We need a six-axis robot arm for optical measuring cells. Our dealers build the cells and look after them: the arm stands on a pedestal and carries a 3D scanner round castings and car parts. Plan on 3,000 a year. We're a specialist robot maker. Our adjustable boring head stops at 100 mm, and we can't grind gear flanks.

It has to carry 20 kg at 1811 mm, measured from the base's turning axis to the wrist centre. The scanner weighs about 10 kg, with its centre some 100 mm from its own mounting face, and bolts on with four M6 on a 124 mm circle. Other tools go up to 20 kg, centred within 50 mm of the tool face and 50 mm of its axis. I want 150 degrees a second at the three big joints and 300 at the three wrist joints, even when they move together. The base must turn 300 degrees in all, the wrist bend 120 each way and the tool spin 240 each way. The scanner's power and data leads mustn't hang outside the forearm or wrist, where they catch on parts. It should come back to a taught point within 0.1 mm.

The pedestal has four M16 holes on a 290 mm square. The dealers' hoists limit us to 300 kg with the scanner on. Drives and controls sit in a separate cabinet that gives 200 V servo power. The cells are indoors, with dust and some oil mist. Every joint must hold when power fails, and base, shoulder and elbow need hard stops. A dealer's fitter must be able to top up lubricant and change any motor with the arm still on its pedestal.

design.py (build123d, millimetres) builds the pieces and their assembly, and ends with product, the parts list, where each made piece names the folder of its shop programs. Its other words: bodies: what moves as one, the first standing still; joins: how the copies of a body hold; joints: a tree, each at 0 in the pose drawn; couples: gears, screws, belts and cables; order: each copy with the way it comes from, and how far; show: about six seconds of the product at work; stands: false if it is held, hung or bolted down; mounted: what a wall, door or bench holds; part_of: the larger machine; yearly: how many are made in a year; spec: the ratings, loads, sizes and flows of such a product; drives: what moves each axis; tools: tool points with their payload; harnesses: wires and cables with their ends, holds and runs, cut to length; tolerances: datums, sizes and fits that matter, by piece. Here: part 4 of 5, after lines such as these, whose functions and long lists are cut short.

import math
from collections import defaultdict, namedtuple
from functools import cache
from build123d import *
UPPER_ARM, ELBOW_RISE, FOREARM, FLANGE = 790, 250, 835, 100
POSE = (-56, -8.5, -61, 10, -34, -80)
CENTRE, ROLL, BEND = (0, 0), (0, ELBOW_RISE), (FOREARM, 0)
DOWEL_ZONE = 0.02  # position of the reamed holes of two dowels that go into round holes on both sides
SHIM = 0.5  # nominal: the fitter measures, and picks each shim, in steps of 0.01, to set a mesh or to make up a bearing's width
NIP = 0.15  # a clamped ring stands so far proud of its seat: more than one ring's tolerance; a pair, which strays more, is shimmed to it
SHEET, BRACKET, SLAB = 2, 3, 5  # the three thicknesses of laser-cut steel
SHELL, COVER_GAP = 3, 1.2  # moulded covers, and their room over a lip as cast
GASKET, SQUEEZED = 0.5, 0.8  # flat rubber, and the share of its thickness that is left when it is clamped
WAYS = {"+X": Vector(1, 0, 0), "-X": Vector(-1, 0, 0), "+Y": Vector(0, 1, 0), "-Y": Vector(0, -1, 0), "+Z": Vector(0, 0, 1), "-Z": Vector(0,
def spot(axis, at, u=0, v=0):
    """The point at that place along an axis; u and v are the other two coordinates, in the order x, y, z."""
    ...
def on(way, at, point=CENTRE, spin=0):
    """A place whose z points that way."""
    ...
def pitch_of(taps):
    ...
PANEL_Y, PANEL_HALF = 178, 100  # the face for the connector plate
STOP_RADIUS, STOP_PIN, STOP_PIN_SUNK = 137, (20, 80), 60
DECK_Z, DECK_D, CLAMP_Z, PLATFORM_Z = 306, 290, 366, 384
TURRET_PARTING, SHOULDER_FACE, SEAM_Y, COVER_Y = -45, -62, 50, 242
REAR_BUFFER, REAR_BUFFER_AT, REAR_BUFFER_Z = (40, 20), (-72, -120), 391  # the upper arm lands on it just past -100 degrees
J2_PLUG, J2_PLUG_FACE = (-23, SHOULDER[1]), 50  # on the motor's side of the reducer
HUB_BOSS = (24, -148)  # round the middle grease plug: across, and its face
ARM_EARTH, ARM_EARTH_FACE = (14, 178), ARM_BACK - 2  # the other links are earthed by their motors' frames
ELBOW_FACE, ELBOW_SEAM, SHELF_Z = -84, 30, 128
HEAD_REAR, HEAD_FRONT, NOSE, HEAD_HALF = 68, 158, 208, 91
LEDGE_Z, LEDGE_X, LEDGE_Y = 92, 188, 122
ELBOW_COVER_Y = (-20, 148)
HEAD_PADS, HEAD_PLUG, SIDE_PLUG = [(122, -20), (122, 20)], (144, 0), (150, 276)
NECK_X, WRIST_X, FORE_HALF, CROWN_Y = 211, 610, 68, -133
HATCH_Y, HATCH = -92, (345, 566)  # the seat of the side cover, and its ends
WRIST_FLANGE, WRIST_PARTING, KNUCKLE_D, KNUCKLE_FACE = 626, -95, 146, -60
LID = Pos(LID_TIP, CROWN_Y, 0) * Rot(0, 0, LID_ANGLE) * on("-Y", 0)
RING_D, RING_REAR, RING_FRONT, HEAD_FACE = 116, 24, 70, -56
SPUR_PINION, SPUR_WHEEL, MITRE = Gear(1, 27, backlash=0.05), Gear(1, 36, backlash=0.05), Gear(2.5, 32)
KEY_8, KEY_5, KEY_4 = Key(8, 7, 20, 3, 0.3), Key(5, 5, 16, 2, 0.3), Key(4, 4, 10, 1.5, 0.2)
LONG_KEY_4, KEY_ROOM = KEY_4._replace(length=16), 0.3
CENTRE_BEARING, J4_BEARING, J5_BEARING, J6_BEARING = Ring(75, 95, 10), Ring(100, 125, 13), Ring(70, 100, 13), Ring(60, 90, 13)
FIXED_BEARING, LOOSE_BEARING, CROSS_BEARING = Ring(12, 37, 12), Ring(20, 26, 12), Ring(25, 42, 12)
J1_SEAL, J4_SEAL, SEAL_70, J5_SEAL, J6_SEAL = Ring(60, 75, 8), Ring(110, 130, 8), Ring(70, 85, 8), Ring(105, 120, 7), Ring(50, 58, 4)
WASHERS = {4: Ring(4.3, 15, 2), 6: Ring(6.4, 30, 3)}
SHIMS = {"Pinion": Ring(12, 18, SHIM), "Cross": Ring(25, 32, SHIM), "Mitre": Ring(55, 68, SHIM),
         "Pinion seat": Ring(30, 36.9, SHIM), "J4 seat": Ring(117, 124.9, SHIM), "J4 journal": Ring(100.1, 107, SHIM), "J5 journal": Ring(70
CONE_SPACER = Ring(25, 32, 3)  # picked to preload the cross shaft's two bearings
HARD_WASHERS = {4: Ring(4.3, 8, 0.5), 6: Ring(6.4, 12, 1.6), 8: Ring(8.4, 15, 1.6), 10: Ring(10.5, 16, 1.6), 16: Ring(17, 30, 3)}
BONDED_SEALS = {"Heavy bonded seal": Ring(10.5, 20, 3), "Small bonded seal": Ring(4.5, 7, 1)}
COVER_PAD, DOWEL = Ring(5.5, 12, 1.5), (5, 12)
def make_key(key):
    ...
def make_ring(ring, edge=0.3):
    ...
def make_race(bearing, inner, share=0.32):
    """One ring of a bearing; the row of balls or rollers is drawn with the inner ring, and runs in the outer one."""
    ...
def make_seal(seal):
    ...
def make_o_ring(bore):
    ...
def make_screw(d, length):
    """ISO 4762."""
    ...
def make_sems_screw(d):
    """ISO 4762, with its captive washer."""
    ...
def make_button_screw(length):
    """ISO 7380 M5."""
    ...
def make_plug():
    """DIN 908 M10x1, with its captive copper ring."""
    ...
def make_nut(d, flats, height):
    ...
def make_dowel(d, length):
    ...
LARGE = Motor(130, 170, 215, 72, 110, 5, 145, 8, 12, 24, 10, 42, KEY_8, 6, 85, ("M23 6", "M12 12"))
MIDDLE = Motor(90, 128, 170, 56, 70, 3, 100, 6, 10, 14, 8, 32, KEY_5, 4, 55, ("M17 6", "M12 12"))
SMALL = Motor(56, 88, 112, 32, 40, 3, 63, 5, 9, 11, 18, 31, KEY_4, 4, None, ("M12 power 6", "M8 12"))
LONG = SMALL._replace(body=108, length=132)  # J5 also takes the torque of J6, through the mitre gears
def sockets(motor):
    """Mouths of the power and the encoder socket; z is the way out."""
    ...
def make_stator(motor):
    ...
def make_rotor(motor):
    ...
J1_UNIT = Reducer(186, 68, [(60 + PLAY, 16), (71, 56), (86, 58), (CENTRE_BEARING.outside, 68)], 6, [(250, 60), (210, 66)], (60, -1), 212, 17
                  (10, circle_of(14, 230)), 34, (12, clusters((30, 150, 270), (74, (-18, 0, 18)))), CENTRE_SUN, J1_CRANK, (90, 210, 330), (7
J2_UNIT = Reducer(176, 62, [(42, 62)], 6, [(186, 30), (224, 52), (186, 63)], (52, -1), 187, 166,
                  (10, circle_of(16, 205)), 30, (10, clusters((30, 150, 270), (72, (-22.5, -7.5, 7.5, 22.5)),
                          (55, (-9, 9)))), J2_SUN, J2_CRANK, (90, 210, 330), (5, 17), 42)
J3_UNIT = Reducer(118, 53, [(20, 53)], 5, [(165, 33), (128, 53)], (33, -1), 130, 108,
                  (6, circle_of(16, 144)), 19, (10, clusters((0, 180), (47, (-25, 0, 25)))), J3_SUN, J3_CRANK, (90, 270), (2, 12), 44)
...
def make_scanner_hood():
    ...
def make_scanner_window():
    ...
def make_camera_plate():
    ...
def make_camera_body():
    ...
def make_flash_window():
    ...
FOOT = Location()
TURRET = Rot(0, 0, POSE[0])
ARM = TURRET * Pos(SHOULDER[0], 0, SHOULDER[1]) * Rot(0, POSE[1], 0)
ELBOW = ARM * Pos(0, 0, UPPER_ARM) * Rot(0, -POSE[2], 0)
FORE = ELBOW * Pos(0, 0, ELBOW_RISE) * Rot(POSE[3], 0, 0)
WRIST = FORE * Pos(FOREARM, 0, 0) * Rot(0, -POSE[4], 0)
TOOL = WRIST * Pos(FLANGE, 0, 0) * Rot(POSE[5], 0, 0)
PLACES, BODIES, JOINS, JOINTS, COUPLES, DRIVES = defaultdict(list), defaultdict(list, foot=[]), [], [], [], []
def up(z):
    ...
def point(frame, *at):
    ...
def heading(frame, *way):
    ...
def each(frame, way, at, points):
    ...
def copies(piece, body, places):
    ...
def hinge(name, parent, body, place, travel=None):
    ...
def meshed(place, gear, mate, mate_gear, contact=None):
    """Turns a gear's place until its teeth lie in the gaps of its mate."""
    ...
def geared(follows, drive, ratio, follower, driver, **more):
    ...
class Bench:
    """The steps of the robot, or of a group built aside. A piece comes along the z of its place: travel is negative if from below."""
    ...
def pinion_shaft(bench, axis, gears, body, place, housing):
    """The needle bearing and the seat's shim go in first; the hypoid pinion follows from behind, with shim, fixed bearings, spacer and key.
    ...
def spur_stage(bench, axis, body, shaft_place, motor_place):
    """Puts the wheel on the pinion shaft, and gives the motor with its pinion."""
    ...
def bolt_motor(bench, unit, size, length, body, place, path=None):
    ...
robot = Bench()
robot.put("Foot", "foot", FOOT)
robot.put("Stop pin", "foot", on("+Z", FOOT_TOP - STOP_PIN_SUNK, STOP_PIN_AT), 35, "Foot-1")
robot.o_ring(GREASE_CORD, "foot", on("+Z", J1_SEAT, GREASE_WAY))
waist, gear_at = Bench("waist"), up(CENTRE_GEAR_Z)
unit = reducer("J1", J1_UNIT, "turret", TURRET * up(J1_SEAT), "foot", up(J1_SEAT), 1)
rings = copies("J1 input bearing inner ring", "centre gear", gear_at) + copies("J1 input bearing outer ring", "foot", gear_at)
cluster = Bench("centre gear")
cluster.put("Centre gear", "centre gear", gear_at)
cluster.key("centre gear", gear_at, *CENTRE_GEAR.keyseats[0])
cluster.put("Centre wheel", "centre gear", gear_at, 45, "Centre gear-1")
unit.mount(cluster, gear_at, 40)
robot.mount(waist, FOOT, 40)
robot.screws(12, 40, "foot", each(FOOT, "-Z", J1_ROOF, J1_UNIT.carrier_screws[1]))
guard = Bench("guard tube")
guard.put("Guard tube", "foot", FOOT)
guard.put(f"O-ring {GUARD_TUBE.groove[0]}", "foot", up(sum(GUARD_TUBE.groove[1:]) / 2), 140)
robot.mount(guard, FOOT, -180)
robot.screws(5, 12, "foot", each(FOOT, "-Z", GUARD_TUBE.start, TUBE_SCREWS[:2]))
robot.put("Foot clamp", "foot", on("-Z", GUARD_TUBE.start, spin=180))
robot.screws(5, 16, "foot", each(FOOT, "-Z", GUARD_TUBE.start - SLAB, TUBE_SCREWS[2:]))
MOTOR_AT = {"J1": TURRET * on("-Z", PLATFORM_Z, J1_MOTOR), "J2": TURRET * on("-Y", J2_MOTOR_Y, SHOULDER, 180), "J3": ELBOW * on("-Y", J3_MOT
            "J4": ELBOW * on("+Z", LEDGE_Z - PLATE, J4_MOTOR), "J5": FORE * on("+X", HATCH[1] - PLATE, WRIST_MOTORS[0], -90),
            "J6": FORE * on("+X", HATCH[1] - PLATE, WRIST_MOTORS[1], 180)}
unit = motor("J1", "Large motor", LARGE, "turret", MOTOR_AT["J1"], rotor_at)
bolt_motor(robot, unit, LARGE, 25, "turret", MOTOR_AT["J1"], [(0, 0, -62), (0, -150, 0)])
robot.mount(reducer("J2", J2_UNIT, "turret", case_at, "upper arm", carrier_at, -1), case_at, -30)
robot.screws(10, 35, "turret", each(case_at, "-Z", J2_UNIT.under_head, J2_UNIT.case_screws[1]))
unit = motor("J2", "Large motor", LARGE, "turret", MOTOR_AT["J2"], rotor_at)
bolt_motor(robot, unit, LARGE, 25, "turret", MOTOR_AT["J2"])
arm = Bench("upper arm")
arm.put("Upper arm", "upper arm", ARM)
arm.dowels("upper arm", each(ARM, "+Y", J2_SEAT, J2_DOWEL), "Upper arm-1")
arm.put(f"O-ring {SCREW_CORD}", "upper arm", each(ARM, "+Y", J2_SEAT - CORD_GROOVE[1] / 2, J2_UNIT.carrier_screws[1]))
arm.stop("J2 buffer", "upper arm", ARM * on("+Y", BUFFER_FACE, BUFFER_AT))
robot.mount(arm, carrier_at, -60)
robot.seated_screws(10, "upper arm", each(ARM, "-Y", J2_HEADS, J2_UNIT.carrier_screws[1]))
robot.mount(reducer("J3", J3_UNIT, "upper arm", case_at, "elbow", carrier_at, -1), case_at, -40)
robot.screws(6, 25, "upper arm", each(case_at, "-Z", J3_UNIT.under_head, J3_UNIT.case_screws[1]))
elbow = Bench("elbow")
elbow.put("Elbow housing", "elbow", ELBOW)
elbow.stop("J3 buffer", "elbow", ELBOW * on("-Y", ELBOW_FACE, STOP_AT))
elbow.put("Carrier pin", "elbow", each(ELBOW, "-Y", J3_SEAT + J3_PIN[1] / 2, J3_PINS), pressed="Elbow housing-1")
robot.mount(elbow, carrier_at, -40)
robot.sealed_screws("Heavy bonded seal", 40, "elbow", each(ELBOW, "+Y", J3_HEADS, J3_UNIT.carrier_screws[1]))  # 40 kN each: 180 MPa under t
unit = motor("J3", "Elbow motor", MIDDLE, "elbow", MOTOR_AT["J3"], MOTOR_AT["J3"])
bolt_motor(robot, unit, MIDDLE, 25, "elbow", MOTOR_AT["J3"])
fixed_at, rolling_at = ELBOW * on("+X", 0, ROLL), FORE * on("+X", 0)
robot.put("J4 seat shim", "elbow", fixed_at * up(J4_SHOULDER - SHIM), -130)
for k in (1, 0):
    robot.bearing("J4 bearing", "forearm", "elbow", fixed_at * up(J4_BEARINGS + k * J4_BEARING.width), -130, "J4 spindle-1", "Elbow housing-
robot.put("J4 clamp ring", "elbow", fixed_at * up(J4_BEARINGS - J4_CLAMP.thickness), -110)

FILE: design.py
robot.screws(4, 12, "elbow", each(fixed_at, "-Z", J4_BEARINGS - J4_CLAMP.thickness, J4_CLAMP_SCREWS))
robot.put("Seal 110", "elbow", fixed_at * on("-Z", NOSE), -20, "Elbow housing-1")
spindle = Bench("spindle")
spindle.put("J4 spindle", "forearm", rolling_at)
spindle.put("J4 journal shim", "forearm", rolling_at * up(J4_SHOULDER - SHIM), -90)
for way, face in (("+Z", SPINDLE_END), ("-Z", J4_BEARINGS)):
    spindle.dowels("forearm", each(rolling_at, way, face, SPINDLE_DOWELS), "J4 spindle-1")
robot.mount(spindle, rolling_at, 110)
robot.put("J4 ring shim", "forearm", rolling_at * up(J4_BEARINGS - SHIM), -110)
robot.put("J4 ring gear", "forearm", rolling_at, -110)
robot.screws(6, 30, "forearm", each(rolling_at, "-Z", J4_HEADS, RING_KEEPERS))
robot.put("Spindle liner", "forearm", rolling_at, 115)
for bore in SPINDLE_CORDS:
    robot.o_ring(bore, "forearm", rolling_at * up(SPINDLE_END))
robot.put("Forearm", "forearm", FORE, way=(1, 0, 0))
robot.screws(6, 80, "forearm", each(rolling_at, "-Z", J4_HEADS, SPINDLE_SCREWS))
shaft_at = ELBOW * on("+Z", LEDGE_Z - NIP, J4_SHAFT)
geared("J4 pinion shaft", "J4", J4_SET.ratio, pinion_shaft(robot, "J4", J4_SET, "elbow", shaft_at, "Elbow housing-1"), "J4 ring gear-1", unit=True)
robot.retainer("J4 retainer", "elbow", shaft_at * up(FIXED_AT), J4_RETAINER_SCREWS)
drive = Bench("J4 drive")
drive.put("J4 motor plate", "elbow", ELBOW * on("-Z", LEDGE_Z, (2 * J4_SHAFT[0], 0), 180))
bolt_motor(drive, spur_stage(robot, "J4", "elbow", shaft_at, MOTOR_AT["J4"]), SMALL, 16, "elbow", MOTOR_AT["J4"])

robot.put("Dowel", "elbow", each(ELBOW, "-Z", LEDGE_Z + 6, J4_PLATE_DOWELS), pressed="Elbow housing-1")
robot.mount(drive, ELBOW, -40)
robot.screws(5, 16, "elbow", each(ELBOW, "-Z", LEDGE_Z - PLATE, J4_PLATE_SCREWS))
bulkhead = Bench("seal plate")
bulkhead.put("Seal plate", "elbow", fixed_at)
bulkhead.put("Seal 70", "elbow", fixed_at * up(BULKHEAD.inside[0][1]), 15, "Seal plate-1")
robot.put("Seal plate gasket", "elbow", fixed_at * up(BULKHEAD_X - GASKET), -70)
robot.mount(bulkhead, fixed_at, -70)
robot.screws(4, 20, "elbow", each(fixed_at, "-Z", BULKHEAD.start, BULKHEAD_SCREWS))

# the wrist is built on the bench
wrist = Bench("wrist")
knuckle_at, hub_at, ring_at, flange_at = FORE * on("-Y", 0, BEND), WRIST * on("-Y", 0), WRIST * on("+X", 0), TOOL * on("+X", -FLANGE)
cross_at = meshed(hub_at, MITRE, flange_at, MITRE, (WRIST * Pos(40, -40, 0)).position)
wrist.put("Wrist housing", "forearm", FORE)
wrist.bearing("J5 bearing", "wrist", "forearm", knuckle_at * up(J5_SEAT), 70)
wrist.put("J5 clamp ring", "forearm", knuckle_at * up(J5_CLAMP), 60)
wrist.screws(4, 10, "forearm", each(knuckle_at, "+Z", J5_CLAMP + J5_CLAMP_RING.thickness, J5_CLAMP_SCREWS))
wrist.put("Seal 105", "forearm", knuckle_at * up(-KNUCKLE_FACE), -15, "Wrist housing-1")
head = Bench("head")
head.put("J5 hub", "wrist", hub_at)
head.dowels("wrist", each(hub_at, "-Z", -HEAD_FACE, HEAD_DOWELS), "J5 hub-1")
head.dowels("wrist", each(hub_at, "+Z", J5_CLAMP, J5_RING_DOWELS), "J5 hub-1")
head.put(f"O-ring {HUB_CORD[0]}", "wrist", hub_at * up(sum(HUB_CORD[1:]) / 2), -10)
head.bearing("Cross bearing", "cross shaft", "wrist", hub_at * up(J5_HUB.inside[0][1]), -30, housing="J5 hub-1")
cross = Bench("cross shaft")
cross.put("Cross shaft", "cross shaft", cross_at)
cross.key("cross shaft", cross_at, *MITRE_KEY)
cross.put("Mitre gear", "cross shaft", cross_at, -30, "Cross shaft-1")
cross.put("Cross shim", "cross shaft", cross_at * up(J5_HUB.inside[0][1] - SHIM), 60)
head.mount(cross, cross_at, -70)
head.put("Cone spacer", "cross shaft", cross_at * up(J5_HUB.inside[1][1]), 45)
head.bearing("Cross bearing", "cross shaft", "wrist", hub_at * up(J5_HUB.inside[2][1]), 45, housing="J5 hub-1")
head.put("Wrist head", "wrist", WRIST, 40, way=(0, 1, 0))
head.seated_screws(4, "wrist", each(WRIST, "+Y", HEAD_SCREW_SEAT, HEAD_SCREWS))
head.sealed_screws("Small bonded seal", 16, "wrist", each(hub_at, "+Z", HUB_SCREW_SEAT, HUB_SCREWS))
head.put("J5 journal shim", "wrist", hub_at * up(J5_SEAT - SHIM), 50)
wrist.mount(head, hub_at, -60)
wrist.put("J5 ring shim", "wrist", hub_at * up(J5_CLAMP), 60)
wrist.put("J5 ring gear", "wrist", hub_at, 60)
wrist.screws(5, 12, "wrist", each(hub_at, "+Z", J5_HEADS, J5_RING_SCREWS))
wrist.put("Cross shim", "cross shaft", cross_at * up(HUB_END))
wrist.key("cross shaft", cross_at, *CROSS_SHAFT.keyseats[1])
shafts_at = each(FORE, "+X", HATCH[1] - NIP, WRIST_SHAFTS)
geared("J5 pinion shaft", "J5", J5_SET.ratio, pinion_shaft(wrist, "J5", J5_SET, "forearm", shafts_at[0], "Wrist housing-1"), "J5 ring gear-1", unit=True)
hinge("cross shaft", "wrist", "cross shaft", cross_at)
geared("cross shaft", "J6", -1, "Mitre gear-1", "Mitre gear-2")
# The J6 pinion also follows J5, whose hub carries the cross shaft, and the controller allows for it; this couple names one driver
geared("J6 pinion shaft", "cross shaft", J6_SET.ratio, pinion_shaft(wrist, "J6", J6_SET, "forearm", shafts_at[1], "Wrist housing-1"),
       "J6 ring gear-1", unit=True)
wrist.retainer("Wrist retainer", "forearm", FORE * on("+X", WRIST_X - NIP), WRIST_RETAINER_SCREWS)
wrist.put("J6 ring gear", "cross shaft", cross_at, 40, "Cross shaft-1")
wrist.washered(6, 16, "cross shaft", cross_at * up(CROSS_END))
wrist.put("Wrist gasket", "forearm", FORE * LID, 40)
wrist.put("Wrist cover", "forearm", FORE * LID, 40)
wrist.screws(4, 10, "forearm", each(FORE * LID, "+Z", LID_SEAT, LID_SCREWS))
flange = Bench("flange")
flange.put("J6 cap", "wrist", ring_at)
flange.put("Seal 70", "wrist", ring_at * on("-Z", CAP_FRONT), -15, "J6 cap-1")
flange.put("Tool flange", "flange", flange_at, 70)
flange.put("Dowel", "flange", flange_at * on("+Z", FLANGE - 7.5, TOOL_DOWEL), pressed="Tool flange-1")
flange.bearing("J6 bearing", "flange", "wrist", ring_at * up(J6_SEAT), -50)
flange.put("Mitre shim", "flange", flange_at * up(MITRE_BACK), -40)
flange.key("flange", flange_at, *MITRE_KEY)
flange.put("Mitre gear", "flange", flange_at, -40, "Tool flange-1")
flange.put("Ring nut", "flange", flange_at * up(NUT_AT), -20)
wrist.put("Seal 50", "wrist", ring_at * up(J6_SEAL_AT), 60, "Wrist head-1")
wrist.o_ring(J6_BEARING.outside, "wrist", ring_at * up(RING_FRONT))
wrist.mount(flange, ring_at, 60)
wrist.screws(4, 20, "wrist", each(ring_at, "+Z", CAP_FRONT, CAP_SCREWS))
drive = Bench("wrist drives")
drive.put("Forearm motor plate", "forearm", FORE * on("-X", HATCH[1]))
drive.put("Dowel", "forearm", each(FORE, "+X", HATCH[1] - 7, FORE_PLATE_DOWELS), pressed="Forearm motor plate-1")
units = {axis: spur_stage(wrist, axis, "forearm", shaft_at, MOTOR_AT[axis]) for axis, shaft_at in zip(("J5", "J6"), shafts_at)}
for axis in ("J6", "J5"):
    bolt_motor(drive, units[axis], SMALL, 16, "forearm", MOTOR_AT[axis])
robot.mount(drive, FORE, 1, path=[(-40, 0, 0), (0, -130, 0)])
robot.screws(5, 12, "forearm", each(FORE, "+X", GEAR_FLOOR, FORE_PLATE_SCREWS))
robot.put("Dowel", "forearm", each(FORE, "+X", WRIST_X - 6, WRIST_DOWELS), pressed="Forearm-1")
robot.mount(wrist, shafts_at[0], 60)
# 10 kN on each M6 and 16 kN on the M8 keep the crown shut to 1380 N m and the whole rim to 730; J3's peak torque puts 390 on it
for side in (WRIST_SCREWS[:2], WRIST_SCREWS[2:]):
    robot.seated_screws(6, "forearm", each(FORE, "+X", WRIST_FLANGE, side))
robot.seated_screws(8, "forearm", each(FORE, "-X", HATCH[1], [CROWN_SCREW]))

# grease and oil ports: each reducer has them on both of its sides
for body, places in (("turret", each(TURRET, "+Z", 373, [J1_PLUG])), ("turret", each(TURRET, "+Y", J1_INLET_FACE, [J1_INLET])),
                     ("foot", each(FOOT, "+Y", FOOT_PLUG_FACE, [FOOT_PLUG])), ("turret", each(TURRET, "-X", J2_PLUG_FACE, [J2_PLUG])),
                     ("elbow", each(ELBOW, "-Z", J3_PLUG_FACE, [J3_PLUG])), ("elbow", each(ELBOW, "+Y", LEDGE_Y - 2, [LEDGE_PLUG])),
                     ("upper arm", each(ARM, "-Y", J2_HEADS, HUB_PLUGS) + each(ARM, "-Y", HUB_BOSS[1], [CENTRE]) + each(ARM, "-Y", TOP_PLUG_FACE, TOP_PLUGS)),
                     ("elbow", each(ELBOW, "+Z", HEAD_TOP + 2, [HEAD_PLUG])), ("elbow", each(ELBOW, "+Y", HEAD_HALF + 7, [SIDE_PLUG])),
                     ("forearm", each(FORE, "+Z", FORE_HALF - 3, [FORE_PLUG])), ("forearm", each(FORE * LID, "+Z", LID_PLUG_FACE, [LID_PLUG])),
                     ("wrist", each(WRIST, "+Y", RING_D / 2 - 3, [RING_PLUG]) + each(WRIST, "+Y", ANVIL_PORT_FACE, [CENTRE]))):
    robot.put("Plug", body, places, 15)

# what holds the harness
panel_at = on("+Y", PANEL_Y + PANEL_GASKET.thickness * SQUEEZED)
panel, panel_face = Bench("connector plate"), panel_at * up(CONNECTOR_PLATE.thickness)
panel.put("Connector plate", "foot", panel_at)
for piece, at in zip(("Power socket", "Signal socket", "Battery case"), (*SOCKETS, BATTERY_AT)):
    panel.put(piece, "foot", panel_face * Pos(*at), 70)
panel.screws(4, 10, "foot", each(panel_face, "+Z", 4, PANEL_TAPS.points[:-1]))
for piece, nut, at in (("Round socket", "Socket nut", SCANNER_IN), ("Air union", "Union nut", AIR_IN)):
    panel.put(piece, "foot", panel_face * Pos(*at))
    panel.put(nut, "foot", panel_at * on("-Z", 0, at), 15)
EARTH_SCREW = panel.screws(4, 6, "foot", panel_at * on("-Z", 0, EARTH_AT))
robot.put("Panel gasket", "foot", on("+Y", PANEL_Y))
robot.mount(panel, panel_at, 70)
robot.screws(5, 12, "foot", each(panel_face, "+Z", 0, PANEL_HOLES))
robot.put("Cover bracket", "turret", TURRET * BRACKET_AT)
robot.screws(5, 12, "turret", each(TURRET, "+Y", SEAM_Y + COVER_BRACKET.thickness, BRACKET_SCREWS))
robot.put("Turret clamp", "turret", TURRET * up(CLAMP_Z), 10)
robot.put("Screw M8x16", "turret", each(TURRET, "+Z", CLAMP_Z + BRACKET, DECK_SCREWS), 20)
robot.put("Elbow clamp", "elbow", ELBOW * on("+Y", ELBOW_FACE - BRACKET), -10)
robot.put("Screw M6x12", "elbow", each(ELBOW, "-Y", ELBOW_FACE - BRACKET, CHEEK_SCREWS), 14)
side_at, rear_at = ELBOW * on("+Y", SIDE_FACE, SIDE_ENTRY), fixed_at * up(HEAD_REAR - SHEET)
robot.put("Side plate", "elbow", side_at)
robot.screws(4, 10, "elbow", each(ELBOW, "+Y", SIDE_FACE + SHEET, SIDE_SCREWS))
robot.put("Grommet 20", "elbow", side_at, 10)
robot.put("Rear plate", "elbow", rear_at, -20)
robot.screws(4, 10, "elbow", each(rear_at, "-Z", 0, REAR_SCREWS))
robot.put("Grommet 44", "elbow", rear_at, -10)
ARM_EARTH_SCREW = robot.screws(4, 6, "upper arm", ARM * on("-Y", ARM_EARTH_FACE, ARM_EARTH))
box = Bench("motor box")
box.put("Motor box", "elbow", ELBOW * on("-X", LEDGE_X + BRACKET))
for piece, nut, at in (("Round socket", "Socket nut", EE_SOCKET), ("Air union", "Union nut", AIR_PORT)):
    box.put(piece, "elbow", ELBOW * on("+Y", BOX_LEFT + SETBACK, at))
    box.put(nut, "elbow", ELBOW * on("-Y", BOX_LEFT + BEND_R, at), 15)
robot.mount(box, fixed_at, 130)
robot.screws(6, 12, "elbow", each(ELBOW, "+X", LEDGE_X + BRACKET, BOX_SCREWS))

# scanner
adapter_at = TOOL * on("+X", 0)
robot.put("Flange liner", "flange", flange_at, 85)
robot.put("Hose ring", "flange", flange_at * up(HOSE_RING_AT))
robot.put("Adapter plate", "flange", adapter_at)
robot.put("Dowel", "flange", adapter_at * on("-Y", RIM_PIN_FLOOR, RIM_PIN), pressed="Adapter plate-1")
robot.screws(5, 16, "flange", each(adapter_at, "+Z", PLATE, TOOL_SCREWS))
scanner = Bench("scanner")
shells = [name for piece in ("Scanner back", "Scanner frame", "Scanner hood", "Scanner window", "Camera body") for name in copies(piece, "flange", TOOL)]
shells += copies("Flash window", "flange", [TOOL * place for place in FLASH_WINDOWS])
scanner.step(shells + copies("Camera plate", "flange", [TOOL * Pos(x, 0, 0) for x in CAMERA_X[::2]]), adapter_at, 30)
scanner.put("Adapter sleeve", "flange", adapter_at, -40)
scanner.screws(6, 12, "flange", each(adapter_at, "-Z", ADAPTER_SLEEVE.inside[1][1], SCANNER_SCREWS))
scanner.put("Grommet 36", "flange", adapter_at * on("-Y", 5 - SLEEVE_D / 2, (0, ADAPTER_EXIT)), 10)
JOINS.append(["Grommet 36-1", "Adapter sleeve-1", "snap"])
robot.mount(scanner, adapter_at, 40)
for place in RIM_SCREWS:
    robot.put("Cover screw", "flange", adapter_at * place * up((SLEEVE_D - RIM_D) / 2), 15)


# covers, once the harness is in
robot.put("Cable cover", "upper arm", ARM * Plane((0, CHANNEL_Y, 0), x_dir=(0, 0, 1), z_dir=(0, 1, 0)).location, -40)
for taps in POST_TAPS:
    robot.screws(6, 12, "upper arm", [place * up(BRACKET) for place in each(ARM, taps.way, taps.top, taps.points)])
robot.put("Forearm cover", "forearm", FORE, -50, way=(0, 1, 0))
robot.screws(4, 12, "forearm", each(FORE, "-Y", HATCH_SEAT, HATCH_SCREWS))
for piece, casting, body, frame, places in (("Turret cover", "Turret-1", "turret", TURRET, [cover_screw(*s) for s in (*TURRET_COVER_SCREWS, HUMP_SCREW)]),
                                            ("Elbow cover", "Elbow housing-1", "elbow", ELBOW, [cover_screw(*s, ELBOW_COVER_Y[0])
                                                    for s in ELBOW_COVER_SCREWS])):
    for place in places[:3]:
        JOINS.append([robot.put("Cover pad", body, frame * place * up(-SHELL - COVER_GAP), 10), casting, "glue"])
    robot.put(piece, body, frame, 200, way=(0, 1, 0))
    for place in places:
        robot.put("Cover screw", body, frame * place, 15)
for x, y in ANCHORS:  # they go 26 deep into the cell's pedestal, and that end is left out with it
    robot.put("Hard washer M16", "foot", on("+Z", ANCHOR_SEAT, (x, y)), 10)
    robot.steps.append({"put": copies("Anchor screw", "foot", each(FOOT, "+Z", ANCHOR_HEADS, [(x, y)])), "path": [[0, 0, 55], [round(5 * x), round(5 * y), 0]]})

# ================================================================ harness
# The controller stands in its own cabinet; its cables plug into the foot. Rails:
#   drive power  6 x three-phase 200 V from the servo amplifier, 16 A (J1, J2), 6.5 A (J3), 3 A (J4 to J6): power socket, U V W PE to each motor
#                at the joints' peak torque 40, 16 and 9 A; J1 to J3 have the 40 A contacts, 1 to 12. J2's winding gives 185 V at full speed
#   brakes       24 V, 0.9 A (J1, J2), 0.5 A (J3), 0.3 A (J4 to J6), from one brake output each: power socket, two wires to each motor's plug
#   encoders     5 V, 0.1 A each, and serial data to the amplifier: signal socket, two screened pairs to each encoder
#   backup       6 V from the four cells in the foot: crimped splices, and from them a third screened pair to each encoder
#   screens      each pair's drain wire runs from a pin of the encoder's plug to a pin of the signal socket, which the cabinet earths
#   tool         24 V, 1.5 A, eight signals, and air: signal socket and air union to the motor box
#   scanner      24 V, 4.5 A, and Ethernet: round socket at the foot, through all six joints to its plugs; two short leads go on to its camera
#   earth        power socket to every motor's frame, to the connector plate and to the upper arm
# Breakers and fuses are in the cabinet; the cells have a fuse in their case.
# The stop buttons and the door switch open the cabinet's contactors: drive and brake power fall away, and all six brakes close.
# The rooms round the motors are open. Every lead is therefore sleeved right into its plug, and a glued shrink boot seals the two together.
# All that passes J4 and J6 is loose fine-stranded wire or a thin pair, which bears 770 degrees of twist a metre. On the stretches along those axes,
# the wrist motors' leads take 725 (200 degrees in 276 mm) and the scanner's 520 (470 degrees in 900 mm).
ENDS, WIRES, CABLES = {}, [], []
WIRE_SIZES = {LARGE: ("AWG12", 16, "AWG16", 0.9), MIDDLE: ("AWG16", 6.5, "AWG16", 0.5), SMALL: ("AWG20", 3, "AWG22", 0.3)}


def end(copy, by, place, **more):
    return {"on": copy, "by": by, "at": point(place), "out": heading(place), "row": heading(place, 1, 0, 0), **more}


def hold(frame, at, along, **more):
    return {"at": point(frame, *at), "along": heading(frame, *along), **more}


def led(frame, *points):
    return [point(frame, *p) for p in points]


def run(*via, cover="sleeve"):
    return {"via": list(via), "cover": cover}


def cable(kind, start, first_pins, to, pins, nets, amps, **more):
    """The first two nets carry the amps."""
    colours = ("brown", "white", "green", "yellow", "grey", "pink", "blue", "red", "black", "violet")
    CABLES.append({"kind": kind, "from": start, "to": to, **more,
                   "cores": [[net, str(first_pins[k]), str(pins[k]), colours[k], amps if k < 2 else 0.02] for k, net in enumerate(nets)]})


def pair(start, first_pins, to, pins, nets, amps=0.02):
    """The third pin at each end takes the screen's drain wire."""
    cable("1x2x0.14 screened twisted-pair robot cable", start, first_pins, to, pins, [*nets, "SCREEN"], amps, d=2.6)


for n, (drive, size) in enumerate(zip(DRIVES, (LARGE, LARGE, MIDDLE, SMALL, SMALL, SMALL))):
    axis, (gauge, amps, brake_gauge, brake_amps) = drive["joint"], WIRE_SIZES[size]
    for kind, plug, socket in zip(("power", "encoder"), size.plugs, sockets(size)):
        ENDS[f"{axis} {kind}"] = end(drive["by"][0], plug, MOTOR_AT[axis] * socket, keyed="coded and marked with its axis", fitted_in_place=True)
    for k, (net, colour) in enumerate((("U", "red"), ("V", "white"), ("W", "black"), ("PE", "green-yellow"), ("BRAKE+", "orange"), ("BRAKE-", "blue"))):
        WIRES.append(["PE" if net == "PE" else f"{axis}_{net}", f"power.{4 * n + k + 1 if k < 4 else 2 * n + k + 21}", f"{axis} power.{k + 1}",
                      f"{gauge if k < 4 else brake_gauge} flex {colour}", (amps, amps, amps, 0, brake_amps, brake_amps)[k]])
    pins = range(6 * n + 1, 6 * n + 7)
    pair("signal", pins[:3], f"{axis} encoder", (1, 2, 7), (f"{axis}_5V", f"{axis}_0V"), 0.1)
    pair("signal", pins[3:], f"{axis} encoder", (3, 4, 8), (f"{axis}_DATA+", f"{axis}_DATA-"))
    pair("splices", (1, 2, 3), f"{axis} encoder", (5, 6, 9), ("BACKUP+", "BACKUP-"), 0.001)
WIRES += [["PE", "power.37", "earth.1", "AWG12 green-yellow"], ["PE", "power.38", "arm earth.1", "AWG16 flex green-yellow"],
          ["BACKUP+", "battery.1", "splices.1", "AWG22 red", 0.01], ["BACKUP-", "battery.2", "splices.2", "AWG22 black", 0.01],
          ["SCREEN", "signal.47", "splices.3", "AWG22 green"]]
cable("10x0.25 robot cable", "signal", range(37, 47), "tool", range(1, 11), ["TOOL_24V", "TOOL_0V", *(f"IO{k}" for k in range(1, 9))], 1.5)
# M12, IEC 61076-2: supply on 1 and 3; D-coded Ethernet sends on 1 and 3 and receives on 2 and 4, and its shell counts as pin 5
WIRES += [["SCAN_24V", "scanner in.1", "scanner power.1", "AWG18 flex brown", 4.5], ["SCAN_0V", "scanner in.2", "scanner power.3", "AWG18 flex blue", 4.5]]
pair("scanner in", (3, 4, 5), "scanner data", (1, 3, 5), ("TX+", "TX-"))
pair("scanner in", (6, 7, 8), "scanner data", (2, 4, 5), ("RX+", "RX-"))
CABLES.append({"kind": "black PU hose", "d": 6, "from": "air in", "to": "air out"})
scanner_sockets, camera_sockets = each(TOOL, "-Z", SCANNER_Z[0] - 6, SCANNER_SOCKETS), each(TOOL, "-Z", SCANNER_Z[0], CAMERA_SOCKETS)
ENDS.update({
    "power": end("Connector plate-1", "heavy-duty 40", panel_face * on("-Z", -18, SOCKETS[0]), drawn="Power socket-1", amps=16),
    "signal": end("Connector plate-1", "heavy-duty 51", panel_face * on("-Z", -18, SOCKETS[1]), drawn="Signal socket-1", amps=5),
    "battery": end("Battery case-1", "lead", panel_face * on("-Z", -52, BATTERY_AT), pitch=6),
    "splices": hold(FOOT, (46, 88, 126), (0, -1, -1), by="splice", pitch=6, row=[1, 0, 0]),
    "earth": end(EARTH_SCREW, "ring M4", panel_at * Pos(*EARTH_AT) * on("-X", 0), row=heading(panel_at, 0, 0, -1)),
    "arm earth": end(ARM_EARTH_SCREW, "ring M4", ARM * on("-Z", ARM_EARTH[1], (ARM_EARTH[0], ARM_EARTH_FACE)), row=heading(ARM, 0, -1, 0)),
    "scanner in": end("Connector plate-1", "M23 19", panel_face * on("-Z", -12, SCANNER_IN), drawn="Round socket-1"),
    "air in": end("Air union-1", "fitting", panel_face * on("-Z", -12, AIR_IN)),
    "tool": end("Motor box-1", "M23 19", PLACES["Round socket"][1] * on("-Z", -12), drawn="Round socket-2"),
    "air out": end("Air union-2", "fitting", PLACES["Air union"][1] * on("-Z", -12)),
    "scanner power": end("Scanner back-1", "M12 power 4", scanner_sockets[2], fitted_in_place=True),
    "scanner data": end("Scanner back-1", "M12 5", scanner_sockets[3], fitted_in_place=True)})
for axis, way in (("J1", heading(TURRET, 0, -1, 0)), ("J2", heading(TURRET)), ("J4", heading(ELBOW, 0, -1, 0))):  # angled plugs
    for kind in ("power", "encoder"):
        ENDS[f"{axis} {kind}"]["exit"] = way
ENDS["J4 power"]["after"] = "@J4 drive"  # it is plugged before the motor box closes under it
ARM_RUN, ARM_HOLDS = CHANNEL_Y + BRACKET + 12, ("arm low", "arm 2", "arm 3", "arm 4", "arm 5", "arm high")
HOLDS = {
    "foot": hold(FOOT, (0, -4, FOOT_TIE), (0, 0, 1), tie="Foot clamp-1"),
    "web": hold(TURRET, (0, 22, WEB_TIE), (0, 0, 1), tie="Turret-1"),
    "turret": hold(TURRET, (-34, -158, CLAMP_Z + 21), (0, -1, -0.5), tie="Turret clamp-1"),
    **{name: hold(ARM, (0, ARM_RUN, z), (0, 0, 1), tie="Cable cover-1") for name, z in zip(ARM_HOLDS, ARM_TIES)},
    "elbow": hold(ELBOW, (209, -68, 78), (0, 1, 0), tie="Elbow clamp-1"),
    "box": hold(ELBOW, (120, 8, 30), (-1, 0.3, -0.3), body="elbow"),  # a taped branch that lies in the box between three ties, with no clip of its own
    "box front": hold(ELBOW, (126, 146, 82), (0, 0, 1), tie="Motor box-1"),
    "box rear": hold(ELBOW, (94, 142, 82), (-0.5, 0, 1), tie="Motor box-1"),
    "side": hold(side_at, (0, 0, 1), (0, 0, 1), by="Grommet 20-1"),
    "forearm": hold(FORE, (TIE_BAR[0], TIE_BAR[1] - 10, 0), (1, 0, 0), tie="Forearm-1"),
    "hose end": hold(PLACES["Hose ring"][0], (0, 0, HOSE_RING.width / 2), (0, 0, 1), by="Hose ring-1"),
    "adapter": hold(PLACES["Grommet 36"][0], (0, 0, 2), (0, 0, 1), by="Grommet 36-1"),
    "fork": hold(TOOL, (ADAPTER_EXIT + 4, 12, -160), (0.1, 0.35, -1), body="flange")}

RUNS = [
    *[run(name, length, *led(FOOT, *via, (0, 8, 50)), "foot", cover="ties") for name, length, *via in (
        ("power", 205, (0, 60, 28)), ("signal", 295, (-40, 105, 135), (-24, 55, 38)), ("earth", 260, (40, 150, 104), (30, 100, 70), (16, 50, 32)),
        ("scanner in", 255, (-12, 110, 105), (-8, 55, 42)), ("air in", 265, (-60, 110, 100), (-36, 50, 32)))],
    ["battery", 58, "splices", 190, *led(FOOT, (20, 40, 44), (0, 8, 50)), "foot"],
    run("foot", 442, *led(TURRET, (0, 12, 260), (8, 10, 380), (26, 6, 435)), "web"),
    run("web", 175, *led(TURRET, (8, 22, 546), (32, 42, 572)), "J1 power", cover="conduit 12"),
    run("web", 165, *led(TURRET, (-4, 22, 546), (-12, 45, 570)), "J1 encoder"),
    run("web", 320, *led(TURRET, (12, 24, 540), (36, 60, 560), (92, 100, 582), (92, 150, 596)), "J2 power", cover="conduit 12"),
    run("web", 345, *led(TURRET, (14, 24, 536), (38, 50, 558), (70, 74, 578), (102, 98, 596), (150, 138, 598), (188, 182, 582)), "J2 encoder"),
    run("foot", 602, *led(TURRET, (0, -10, 260), (0, -4, 380), (-22, -45, 465), (-34, -105, 435)), "turret"),
    run("turret", 600, *led(TURRET, (-45, -215, 330), (4, -250, 277), (77, -270, 303), (120, -250, 390), (135, -232, 490)), "arm low"),
    *[{**run(ARM_HOLDS[k], ARM_TIES[k + 1] - ARM_TIES[k] + 0.2, ARM_HOLDS[k + 1]), "in": "Cable cover-1"} for k in range(len(ARM_TIES) - 1)],
    ["arm 2", 45, "arm earth"],
    run("arm high", 665, *led(ARM, (0, -250, 775), (25, -320, 785), (75, -360, 740), (115, -335, 680), (150, -270, 650), (180, -190, 640)), "elbow"),
    run("elbow", 155, *led(ELBOW, (200, -18, 66), (170, 0, 52)), "box"),
    run("box", 145, *led(ELBOW, (92, 36, 10), (100, 85, -10)), "J3 power"),
    run("box", 170, *led(ELBOW, (88, 40, 15), (92, 85, 10)), "J3 encoder"),
    run("box", 190, *led(ELBOW, (94, 8, 6), (110, -12, -22), (150, -4, -32)), "J4 power"),
    run("box", 170, *led(ELBOW, (88, 10, 8), (88, -12, -16), (108, 0, -28)), "J4 encoder"),
    ["box", 160, *led(ELBOW, (90, 45, 25), (92, 100, 42)), "tool"],
    ["box", 180, *led(ELBOW, (82, 40, 15), (88, 100, 0)), "air out"],
    run("box", 215, *led(ELBOW, (90, 45, 18), (98, 100, 18), (124, 138, 40)), "box front", 170, *led(ELBOW, (112, 146, 150), (95, 128, 196)), "side"),
    run("side", 540, *led(ELBOW, (90, 50, 200), (88, 0, 190), (86, -36, 212), (100, -22, 238), (130, -8, 238), (210, -4, 234)),
        *led(FORE, (280, -22, -12), (335, -42, -3)), "forearm"),
    *[run("forearm", length, name) for name, length in (("J5 power", 60), ("J5 encoder", 95), ("J6 power", 90), ("J6 encoder", 75))],
    run("box", 190, *led(ELBOW, (88, 45, 20), (92, 95, 24), (110, 124, 45)), "box rear"),
    # The hose is held at its two ends only. It slides through J4 and the forearm, and draws the 60 mm that J5 needs from the loop behind the
    # elbow. It is of soft polyurethane, for bends of 45 mm radius. Its swivel ring keeps J4 and J6 from twisting it: they twist only the wires inside.
    run("box rear", 1430, *led(ELBOW, (40, 150, 160), (-50, 150, 215), (-125, 85, 245), (-85, 10, 250), (0, 0, 250), (66, 0, 250), (200, 2, 256)),
        *led(FORE, (480, 4, -12), (620, 10, -8), (780, 0, 18)), *led(TOOL, (-70, 0, 0)), "hose end", cover="conduit 16"),
    run("hose end", 120, *led(TOOL, (42, 0, -12)), "adapter"),
    run("adapter", 94, "fork", cover="conduit 10"),
    run("fork", 230, *led(TOOL, (80, 50, -225), (120, 85, -215)), "scanner power"),
    run("fork", 295, *led(TOOL, (84, 50, -245), (140, 90, -235)), "scanner data")]
# The fitter lays the harness link by link, before motor box, rear plate and connector plate close over it; here it is one step
HARNESSES = [{"name": "Arm", "after": "@scanner", "ends": ENDS, "holds": HOLDS, "runs": RUNS, "wires": WIRES, "cables": CABLES}]
for k, (name, kind, d, colour, length) in enumerate((("Camera data", "Cat6", 6, "green", 185), ("Camera power", "M12 sensor cable", 5, "grey", 125))):
    HARNESSES.append({"name": name, "after": "@scanner", "runs": [run("scanner", length, "camera", cover=colour + " sleeve")],
                      "ends": {"scanner": end("Scanner back-1", "M12 4", scanner_sockets[k], exit=heading(TOOL, 0, 1, 0), keyed="by its coding"),
                               "camera": end("Camera body-1", "M12 4", camera_sockets[k], exit=heading(TOOL, -1, -1, 0), row=heading(TOOL, 1, -1, 0),
                                             keyed="by its coding")},
                      "cables": [{"kind": kind, "d": d, "from": "scanner", "to": "camera", "amps": 0.5}]})

# ================================================================ parts list
# Elbow housing, forearm, wrist housing and wrist head are solution-treated, quenched and aged to T6 before machining: yield 190 MPa at least.
IRON, ALLOY, BAR_ALLOY, PLASTIC, ACETAL, NITRILE = "ductile iron", "aluminium A356", "aluminium 6061-T6", "PC-ABS V0", "acetal (POM)", "rubber NBR"
GEAR_STEEL, SHAFT_STEEL, TUBE_STEEL, SHEET_STEEL = "case-hardening steel 16MnCr5", "alloy steel 42CrMo4", "steel C45", "steel DC01"
BRACKET_STEEL, MILD_STEEL, SHIM_STEEL = "structural steel S355", "mild steel S235", "spring steel"
YELLOW, YELLOW_PLASTIC, BLACK, RED = "#f0dc3c paint", "#f0dc3c plastic", "black paint", "#a3263c paint"
BLACKENED, ANODISED, RUBBER = "blackened steel", "black anodised", "black rubber"
LARGE_NAME = "AC servo motor 200 V 3.5 kW, 11 N m to 3000 rpm, 16 A, peak 30 N m, 4500 rpm at most, with 24 V brake, absolute encoder and shaft oil seal"
MIDDLE_NAME = "AC servo motor 200 V 1.2 kW, 4 N m, peak 10, 5000 rpm, with 24 V brake, absolute encoder and shaft oil seal"
SMALL_NAME = "AC servo motor 200 V 0.5 kW, 1.1 N m, peak 3.3, 6000 rpm, with 24 V brake, absolute encoder and shaft oil seal"
LONG_NAME = "AC servo motor 200 V 0.75 kW, 1.5 N m, peak 4.5, 6000 rpm, with 24 V brake, absolute encoder and shaft oil seal"
J1_NAME = "hollow cycloidal reducer with main bearings and seal, 980 N m, 36.75:1"
J2_NAME = "cycloidal reducer with main bearings and seal, 1320 N m, 152:1"
J3_NAME = "cycloidal reducer with main bearings and seal, 500 N m, 159:1"
J4_NAME, J5_NAME, J6_NAME = (f"hypoid reducer set, lapped pair, ring {gears.band[1]}, {gears.ratio}:1" for gears in (J4_SET, J5_SET, J6_SET))
SCANNER_NAME = "fringe-projection 3D scanner with photogrammetry camera, 24 V"
# Rated and peak N m at the joint: at most motor x ratio x 0.8 through a cycloidal reducer, and x 0.6 through a hypoid set.
TORQUES = {"J1": (980, 2450), "J2": (1320, 3300), "J3": (500, 1250), "J4": (52, 150), "J5": (72, 150), "J6": (38, 110)}


def placed(name, piece):
    return [place * piece for place in PLACES[name]]


def made(name, material, finish, **more):
    return {name: {"folder": name.lower().replace(" ", "_"), "material": material, "finish": finish, **more}}


def bought(name, finish, grams, material="steel", **more):
    return {"bought": name, "finish": finish, "material": material, "grams": grams, **more}


def ring_grams(ring):
    return round((ring.outside ** 2 - ring.bore ** 2) * ring.width / 162, 1)


def bearing_rings(piece, name, grams):
    return {f"{piece} {ring} ring": bought(name, "ground steel", grams * share, "bearing steel") for ring, share in (("inner", 0.4), ("outer", 0.6))}


def male(d, pitch, start, end):
    return {"male": True, "d": d, "pitch": pitch, "from": [0, 0, start], "to": [0, 0, end]}


def threads(taps):
    return [{"male": False, "d": taps.d, "pitch": pitch_of(taps), "from": list(spot(taps.way, taps.top, *p)),
             "to": list(spot(taps.way, taps.floor, *p))} for p in taps.points]


def dowelled(way, face, points):
    """The drawing's tolerance on the dowel holes in a face that looks that way."""
    return {"features": [{"at": list(spot(way, face - 3 * sum(WAYS[way]), *p)), "position": DOWEL_ZONE} for p in points]}


def towards(*angles):
    return {f"J{n + 1}": angle - POSE[n] for n, angle in enumerate(angles)}


if __name__ == "__main__":
    assembly = Compound(children=[
        *placed("Foot", make_foot()),  # Foot
        *placed("Turret", make_turret()),  # Turret
        *placed("Upper arm", make_upper_arm()),  # Upper arm
        *placed("Elbow housing", make_elbow_housing()),  # Elbow housing
        *placed("Forearm", make_forearm()),  # Forearm
        *placed("Forearm cover", make_forearm_cover()),  # Forearm cover
        *placed("Wrist housing", make_wrist_housing()),  # Wrist housing
        *placed("Wrist cover", make_wrist_cover()),  # Wrist cover
        *placed("Wrist head", make_wrist_head()),  # Wrist head
        *placed("Turret cover", make_turret_cover()),  # Turret cover
        *placed("Elbow cover", make_elbow_cover()),  # Elbow cover
        *placed("Guard tube", make_turned(GUARD_TUBE)),  # Guard tube
        *placed("Centre gear", make_turned(CENTRE_GEAR)),  # Centre gear
        *placed("Centre wheel", make_turned(J1_WHEEL)),  # Centre wheel
        *placed("J1 pinion", make_turned(J1_GEAR)),  # J1 pinion
        *placed("J2 input gear", make_turned(J2_GEAR)),  # J2 input gear
        *placed("J3 input gear", make_turned(J3_GEAR)),  # J3 input gear
        *placed("Spur pinion", make_turned(MOTOR_PINION)),  # Spur pinion
        *placed("Spur wheel", make_turned(SHAFT_WHEEL)),  # Spur wheel
        *placed("Wheel spacer", make_turned(SPACER)),  # Wheel spacer
        *placed("J4 spindle", make_turned(SPINDLE)),  # J4 spindle
        *placed("Spindle liner", make_turned(LINER)),  # Spindle liner
        *placed("Seal plate", make_turned(BULKHEAD)),  # Seal plate
        *placed("J5 hub", make_turned(J5_HUB)),  # J5 hub
        *placed("Cross shaft", make_turned(CROSS_SHAFT)),  # Cross shaft
        *placed("Tool flange", make_turned(TOOL_FLANGE)),  # Tool flange
        *placed("Flange liner", make_turned(FLANGE_LINER)),  # Flange liner
        *placed("J6 cap", make_turned(J6_CAP)),  # J6 cap
        *placed("Adapter plate", make_turned(ADAPTER_PLATE)),  # Adapter plate
        *placed("Adapter sleeve", make_turned(ADAPTER_SLEEVE)),  # Adapter sleeve
        *placed("Ring nut", make_ring_nut()),  # Ring nut
        *placed("Mitre gear", make_mitre_gear()),  # Mitre gear
        *placed("J4 motor plate", make_motor_plate(J4_PLATE)),  # J4 motor plate
        *placed("Forearm motor plate", make_motor_plate(FORE_PLATE)),  # Forearm motor plate
        *placed("Cable cover", make_sheet(CABLE_COVER)),  # Cable cover
        *placed("Cover bracket", make_sheet(COVER_BRACKET, [LIP_TAP], BRACKET_TAP)),  # Cover bracket
        *placed("Foot clamp", make_sheet(FOOT_CLAMP)),  # Foot clamp
        *placed("Turret clamp", make_sheet(TURRET_CLAMP)),  # Turret clamp
        *placed("Stop dog", make_sheet(STOP_DOG, [DOG_HOLES])),  # Stop dog
        *placed("Elbow clamp", make_sheet(ELBOW_CLAMP)),  # Elbow clamp
        *placed("Motor box", make_sheet(MOTOR_BOX)),  # Motor box
        *placed("Rear plate", make_sheet(REAR_PLATE)),  # Rear plate
        *placed("Side plate", make_sheet(SIDE_PLATE)),  # Side plate
        *placed("J4 clamp ring", make_sheet(J4_CLAMP)),  # J4 clamp ring
        *placed("J5 clamp ring", make_sheet(J5_CLAMP_RING)),  # J5 clamp ring
        *placed("J4 ring shim", make_sheet(J4_RING_SHIM)),  # J4 ring shim
        *placed("J5 ring shim", make_sheet(J5_RING_SHIM)),  # J5 ring shim

        *placed("J4 retainer", make_sheet(J4_RETAINER)),  # J4 retainer
        *placed("Wrist retainer", make_sheet(WRIST_RETAINER)),  # Wrist retainer
        *placed("Connector plate", make_sheet(CONNECTOR_PLATE, [PANEL_TAPS])),  # Connector plate
        *placed("Panel gasket", make_sheet(PANEL_GASKET)),  # Panel gasket
        *placed("Seal plate gasket", make_sheet(BULKHEAD_GASKET)),  # Seal plate gasket
        *placed("Wrist gasket", make_sheet(LID_GASKET)),  # Wrist gasket
        *placed("Cover screw", make_button_screw(12)),  # Cover screw
        *placed("Anchor screw", make_screw(16, ANCHOR_HEADS)),  # Anchor screw
        *placed("Plug", make_plug()),  # Plug
        *placed("Shaft nut", make_nut(10, 16, 5)),  # Shaft nut
        *placed("Dowel", make_dowel(*DOWEL)),  # Dowel
        *placed("Stop pin", make_dowel(STOP_PIN[0] + 0.02, STOP_PIN[1])),  # Stop pin
        *placed("Carrier pin", make_dowel(*J3_PIN)),  # Carrier pin
        *placed("Heavy bonded seal", make_ring(BONDED_SEALS["Heavy bonded seal"], 0)),  # Heavy bonded seal
        *placed("Small bonded seal", make_ring(BONDED_SEALS["Small bonded seal"], 0)),  # Small bonded seal
        *placed("Cover pad", make_ring(COVER_PAD, 0)),  # Cover pad
        *placed("Pinion shim", make_ring(SHIMS["Pinion"])),  # Pinion shim
        *placed("Cross shim", make_ring(SHIMS["Cross"])),  # Cross shim
        *placed("Mitre shim", make_ring(SHIMS["Mitre"])),  # Mitre shim
        *placed("Pinion seat shim", make_ring(SHIMS["Pinion seat"])),  # Pinion seat shim
        *placed("J4 seat shim", make_ring(SHIMS["J4 seat"])),  # J4 seat shim
        *placed("J4 journal shim", make_ring(SHIMS["J4 journal"])),  # J4 journal shim
        *placed("J5 journal shim", make_ring(SHIMS["J5 journal"])),  # J5 journal shim
        *placed("Cone spacer", make_ring(CONE_SPACER)),  # Cone spacer
        *placed("Needle bearing", make_ring(LOOSE_BEARING)),  # Needle bearing
        *placed("Stop post", make_turned(STOP_POST)),  # Stop post
        *placed("J2 buffer", make_ring(J2_BUFFER, 0)),  # J2 buffer
        *placed("J2 rear buffer", make_stud_buffer(*REAR_BUFFER)),  # J2 rear buffer
        *placed("J3 buffer", make_ring(J3_BUFFER, 0)),  # J3 buffer
        *placed("Hose ring", make_ring(HOSE_RING)),  # Hose ring
        *placed("Grommet 20", make_grommet(20, 11.5, SHEET)),  # Grommet 20
        *placed("Grommet 36", make_grommet(36, 14, 4)),  # Grommet 36
        *placed("Grommet 44", make_grommet(44, 38, SHEET)),  # Grommet 44
        *placed("Power socket", make_socket(0)),  # Power socket
        *placed("Signal socket", make_socket(1)),  # Signal socket
        *placed("Battery case", make_panel_unit((31, 40), (28, 28), 52, 12, BATTERY_SCREWS)),  # Battery case
        *placed("Air union", make_bulkhead(14, 20, 26, 8)),  # Air union
        *placed("Union nut", make_nut(14, 17, 4)),  # Union nut
        *placed("Round socket", make_bulkhead(20, 36, 16, 24)),  # Round socket
        *placed("Socket nut", make_nut(20, 24, 4)),  # Socket nut
        *placed("Scanner back", make_scanner_back()),  # Scanner back
        *placed("Scanner frame", make_scanner_frame()),  # Scanner frame
        *placed("Scanner hood", make_scanner_hood()),  # Scanner hood
        *placed("Scanner window", make_scanner_window()),  # Scanner window
        *placed("Camera body", make_camera_body()),  # Camera body
        *placed("Flash window", make_flash_window()),  # Flash window
        *placed("Camera plate", make_camera_plate()),  # Camera plate
        *placed("Large motor stator", make_stator(LARGE)),  # Large motor stator
        *placed("Large motor rotor", make_rotor(LARGE)),  # Large motor rotor
        *placed("Elbow motor stator", make_stator(MIDDLE)),  # Elbow motor stator
        *placed("Elbow motor rotor", make_rotor(MIDDLE)),  # Elbow motor rotor
        *placed("Wrist motor stator", make_stator(SMALL)),  # Wrist motor stator
        *placed("Wrist motor rotor", make_rotor(SMALL)),  # Wrist motor rotor
        *placed("J5 motor stator", make_stator(LONG)),  # J5 motor stator
        *placed("J5 motor rotor", make_rotor(LONG)),  # J5 motor rotor
        *placed("J1 reducer case", make_reducer_case(J1_UNIT)),  # J1 reducer case
        *placed("J1 reducer carrier", make_reducer_carrier(J1_UNIT)),  # J1 reducer carrier
        *placed("J1 crank gear", make_crank_gear(J1_UNIT)),  # J1 crank gear
        *placed("J2 reducer case", make_reducer_case(J2_UNIT)),  # J2 reducer case
        *placed("J2 reducer carrier", make_reducer_carrier(J2_UNIT)),  # J2 reducer carrier
        *placed("J2 crank gear", make_crank_gear(J2_UNIT)),  # J2 crank gear
        *placed("J3 reducer case", make_reducer_case(J3_UNIT)),  # J3 reducer case
        *placed("J3 reducer carrier", make_reducer_carrier(J3_UNIT)),  # J3 reducer carrier
        *placed("J3 crank gear", make_crank_gear(J3_UNIT)),  # J3 crank gear
        *placed("J4 hypoid pinion", make_hypoid_pinion(J4_SET)),  # J4 hypoid pinion
        *placed("J4 ring gear", make_j4_ring()),  # J4 ring gear
        *placed("J5 hypoid pinion", make_hypoid_pinion(J5_SET)),  # J5 hypoid pinion
        *placed("J5 ring gear", make_j5_ring()),  # J5 ring gear
        *placed("J6 hypoid pinion", make_hypoid_pinion(J6_SET)),  # J6 hypoid pinion
        *placed("J6 ring gear", make_j6_ring()),  # J6 ring gear
        *placed("Centre bearing inner ring", make_race(CENTRE_BEARING, True)),  # Centre bearing inner ring
        *placed("Centre bearing outer ring", make_race(CENTRE_BEARING, False)),  # Centre bearing outer ring
        *placed("J1 input bearing inner ring", make_race(CENTRE_BEARING, True)),  # J1 input bearing inner ring
        *placed("J1 input bearing outer ring", make_race(CENTRE_BEARING, False)),  # J1 input bearing outer ring
        *placed("J4 bearing inner ring", make_race(J4_BEARING, True)),  # J4 bearing inner ring
        *placed("J4 bearing outer ring", make_race(J4_BEARING, False)),  # J4 bearing outer ring
        *placed("J5 bearing inner ring", make_race(J5_BEARING, True, 0.5)),  # J5 bearing inner ring
        *placed("J5 bearing outer ring", make_race(J5_BEARING, False, 0.5)),  # J5 bearing outer ring
        *placed("J6 bearing inner ring", make_race(J6_BEARING, True, 0.5)),  # J6 bearing inner ring
        *placed("J6 bearing outer ring", make_race(J6_BEARING, False, 0.5)),  # J6 bearing outer ring
        *placed("Fixed bearing inner ring", make_race(FIXED_BEARING, True, 0.4)),  # Fixed bearing inner ring
        *placed("Fixed bearing outer ring", make_race(FIXED_BEARING, False, 0.4)),  # Fixed bearing outer ring
        *placed("Cross bearing inner ring", make_race(CROSS_BEARING, True, 0.5)),  # Cross bearing inner ring
        *placed("Cross bearing outer ring", make_race(CROSS_BEARING, False, 0.5)),  # Cross bearing outer ring
        *placed("Seal 60", make_seal(J1_SEAL)),  # Seal 60
        *placed("Seal 110", make_seal(J4_SEAL)),  # Seal 110
        *placed("Seal 70", make_seal(SEAL_70)),  # Seal 70
        *placed("Seal 105", make_seal(J5_SEAL)),  # Seal 105
        *placed("Seal 50", make_seal(J6_SEAL)),  # Seal 50
        *placed("O-ring 212", make_o_ring(212)),  # O-ring 212
        *placed("O-ring 174", make_o_ring(174)),  # O-ring 174
        *placed("O-ring 187", make_o_ring(187)),  # O-ring 187
        *placed("O-ring 166", make_o_ring(166)),  # O-ring 166
        *placed("O-ring 130", make_o_ring(130)),  # O-ring 130
        *placed("O-ring 108", make_o_ring(108)),  # O-ring 108
        *placed("O-ring 98", make_o_ring(98)),  # O-ring 98
        *placed("O-ring 90", make_o_ring(90)),  # O-ring 90
        *placed("O-ring 85", make_o_ring(85)),  # O-ring 85
        *placed("O-ring 82", make_o_ring(82)),  # O-ring 82
        *placed("O-ring 70", make_o_ring(70)),  # O-ring 70
        *placed("O-ring 57", make_o_ring(57)),  # O-ring 57
        *placed("O-ring 55", make_o_ring(55)),  # O-ring 55
        *placed("O-ring 46", make_o_ring(46)),  # O-ring 46
        *placed("O-ring 12", make_o_ring(12)),  # O-ring 12
        *placed("O-ring 11", make_o_ring(11)),  # O-ring 11
        *placed("Screw M4x6", make_screw(4, 6)),  # Screw M4x6
        *placed("Screw M4x10", make_screw(4, 10)),  # Screw M4x10
        *placed("Screw M4x12", make_screw(4, 12)),  # Screw M4x12
        *placed("Screw M4x16", make_screw(4, 16)),  # Screw M4x16
        *placed("Screw M4x20", make_screw(4, 20)),  # Screw M4x20
        *placed("Screw M4x35", make_screw(4, 35)),  # Screw M4x35
        *placed("Screw M5x12", make_screw(5, 12)),  # Screw M5x12
        *placed("Screw M5x16", make_screw(5, 16)),  # Screw M5x16
        *placed("Screw M6x12", make_screw(6, 12)),  # Screw M6x12
        *placed("Screw M6x16", make_screw(6, 16)),  # Screw M6x16
        *placed("Screw M6x25", make_screw(6, 25)),  # Screw M6x25
        *placed("Screw M6x30", make_screw(6, 30)),  # Screw M6x30
        *placed("Screw M6x80", make_screw(6, 80)),  # Screw M6x80
        *placed("Screw M8x16", make_screw(8, 16)),  # Screw M8x16
        *placed("Screw M8x25", make_screw(8, 25)),  # Screw M8x25
        *placed("Screw M10x35", make_screw(10, 35)),  # Screw M10x35
        *placed("Screw M10x40", make_screw(10, 40)),  # Screw M10x40
        *placed("Screw M10x45", make_screw(10, 45)),  # Screw M10x45
        *placed("Screw M12x40", make_screw(12, 40)),  # Screw M12x40
        *placed("Washer M4", make_ring(WASHERS[4], 0)),  # Washer M4
        *placed("Washer M6", make_ring(WASHERS[6], 0)),  # Washer M6
        *placed("Sems screw M4x20", make_sems_screw(4)),  # Sems screw M4x20
        *placed("Sems screw M6x30", make_sems_screw(6)),  # Sems screw M6x30
        *placed("Sems screw M8x65", make_sems_screw(8)),  # Sems screw M8x65
        *placed("Sems screw M10x40", make_sems_screw(10)),  # Sems screw M10x40
        *placed("Hard washer M16", make_ring(HARD_WASHERS[16], 0)),  # Hard washer M16
        *placed("Key 4x10", make_key(KEY_4)),  # Key 4x10
        *placed("Key 4x16", make_key(LONG_KEY_4)),  # Key 4x16
        *placed("Key 5x16", make_key(KEY_5)),  # Key 5x16
        *placed("Key 8x20", make_key(KEY_8)),  # Key 8x20
    ])

product = {
    "name": "Six-axis hollow-wrist industrial robot arm with optical scanner",
    "yearly": 3000,
    "pieces": {
        **made("Foot", IRON, "#6a6f72 paint"),
        **made("Turret", IRON, YELLOW),
        **made("Upper arm", IRON, YELLOW),
        **made("Elbow housing", ALLOY, YELLOW),
        **made("Forearm", ALLOY, YELLOW),
        **made("Forearm cover", ALLOY, YELLOW),
        **made("Wrist housing", ALLOY, YELLOW),
        **made("Wrist cover", ALLOY, YELLOW),
        **made("Wrist head", ALLOY, YELLOW),
        **made("Turret cover", PLASTIC, YELLOW_PLASTIC),
        **made("Elbow cover", PLASTIC, YELLOW_PLASTIC),
        **made("Guard tube", TUBE_STEEL, BLACKENED),
        **made("Centre gear", GEAR_STEEL, "steel"),
        **made("Centre wheel", GEAR_STEEL, "steel"),
        **made("J1 pinion", GEAR_STEEL, "steel"),
        **made("J2 input gear", GEAR_STEEL, "steel"),
        **made("J3 input gear", GEAR_STEEL, "steel"),
        **made("Spur pinion", GEAR_STEEL, "steel"),
        **made("Spur wheel", GEAR_STEEL, "steel"),
        **made("Wheel spacer", TUBE_STEEL, "steel"),
        **made("J4 spindle", SHAFT_STEEL, BLACKENED),
        **made("Spindle liner", ACETAL, "white plastic"),
        **made("Seal plate", BAR_ALLOY, "aluminium"),
        **made("J5 hub", SHAFT_STEEL, BLACKENED),
        **made("Cross shaft", SHAFT_STEEL, "steel"),
        **made("Tool flange", SHAFT_STEEL, BLACKENED, threads=[male(RING_NUT.bore, NUT_PITCH, NUT_AT, MITRE_FRONT)]),
        **made("Flange liner", ACETAL, "black plastic"),
        **made("J6 cap", TUBE_STEEL, BLACKENED),
        **made("Adapter plate", BAR_ALLOY, ANODISED),
        **made("Adapter sleeve", BAR_ALLOY, ANODISED),
        **made("Ring nut", TUBE_STEEL, "steel", threads=[{**male(RING_NUT.bore, NUT_PITCH, 0, RING_NUT.width), "male": False}]),
        **made("J4 motor plate", BAR_ALLOY, "aluminium"),
        **made("Forearm motor plate", BAR_ALLOY, "aluminium"),
        **made("Cable cover", BRACKET_STEEL, YELLOW),
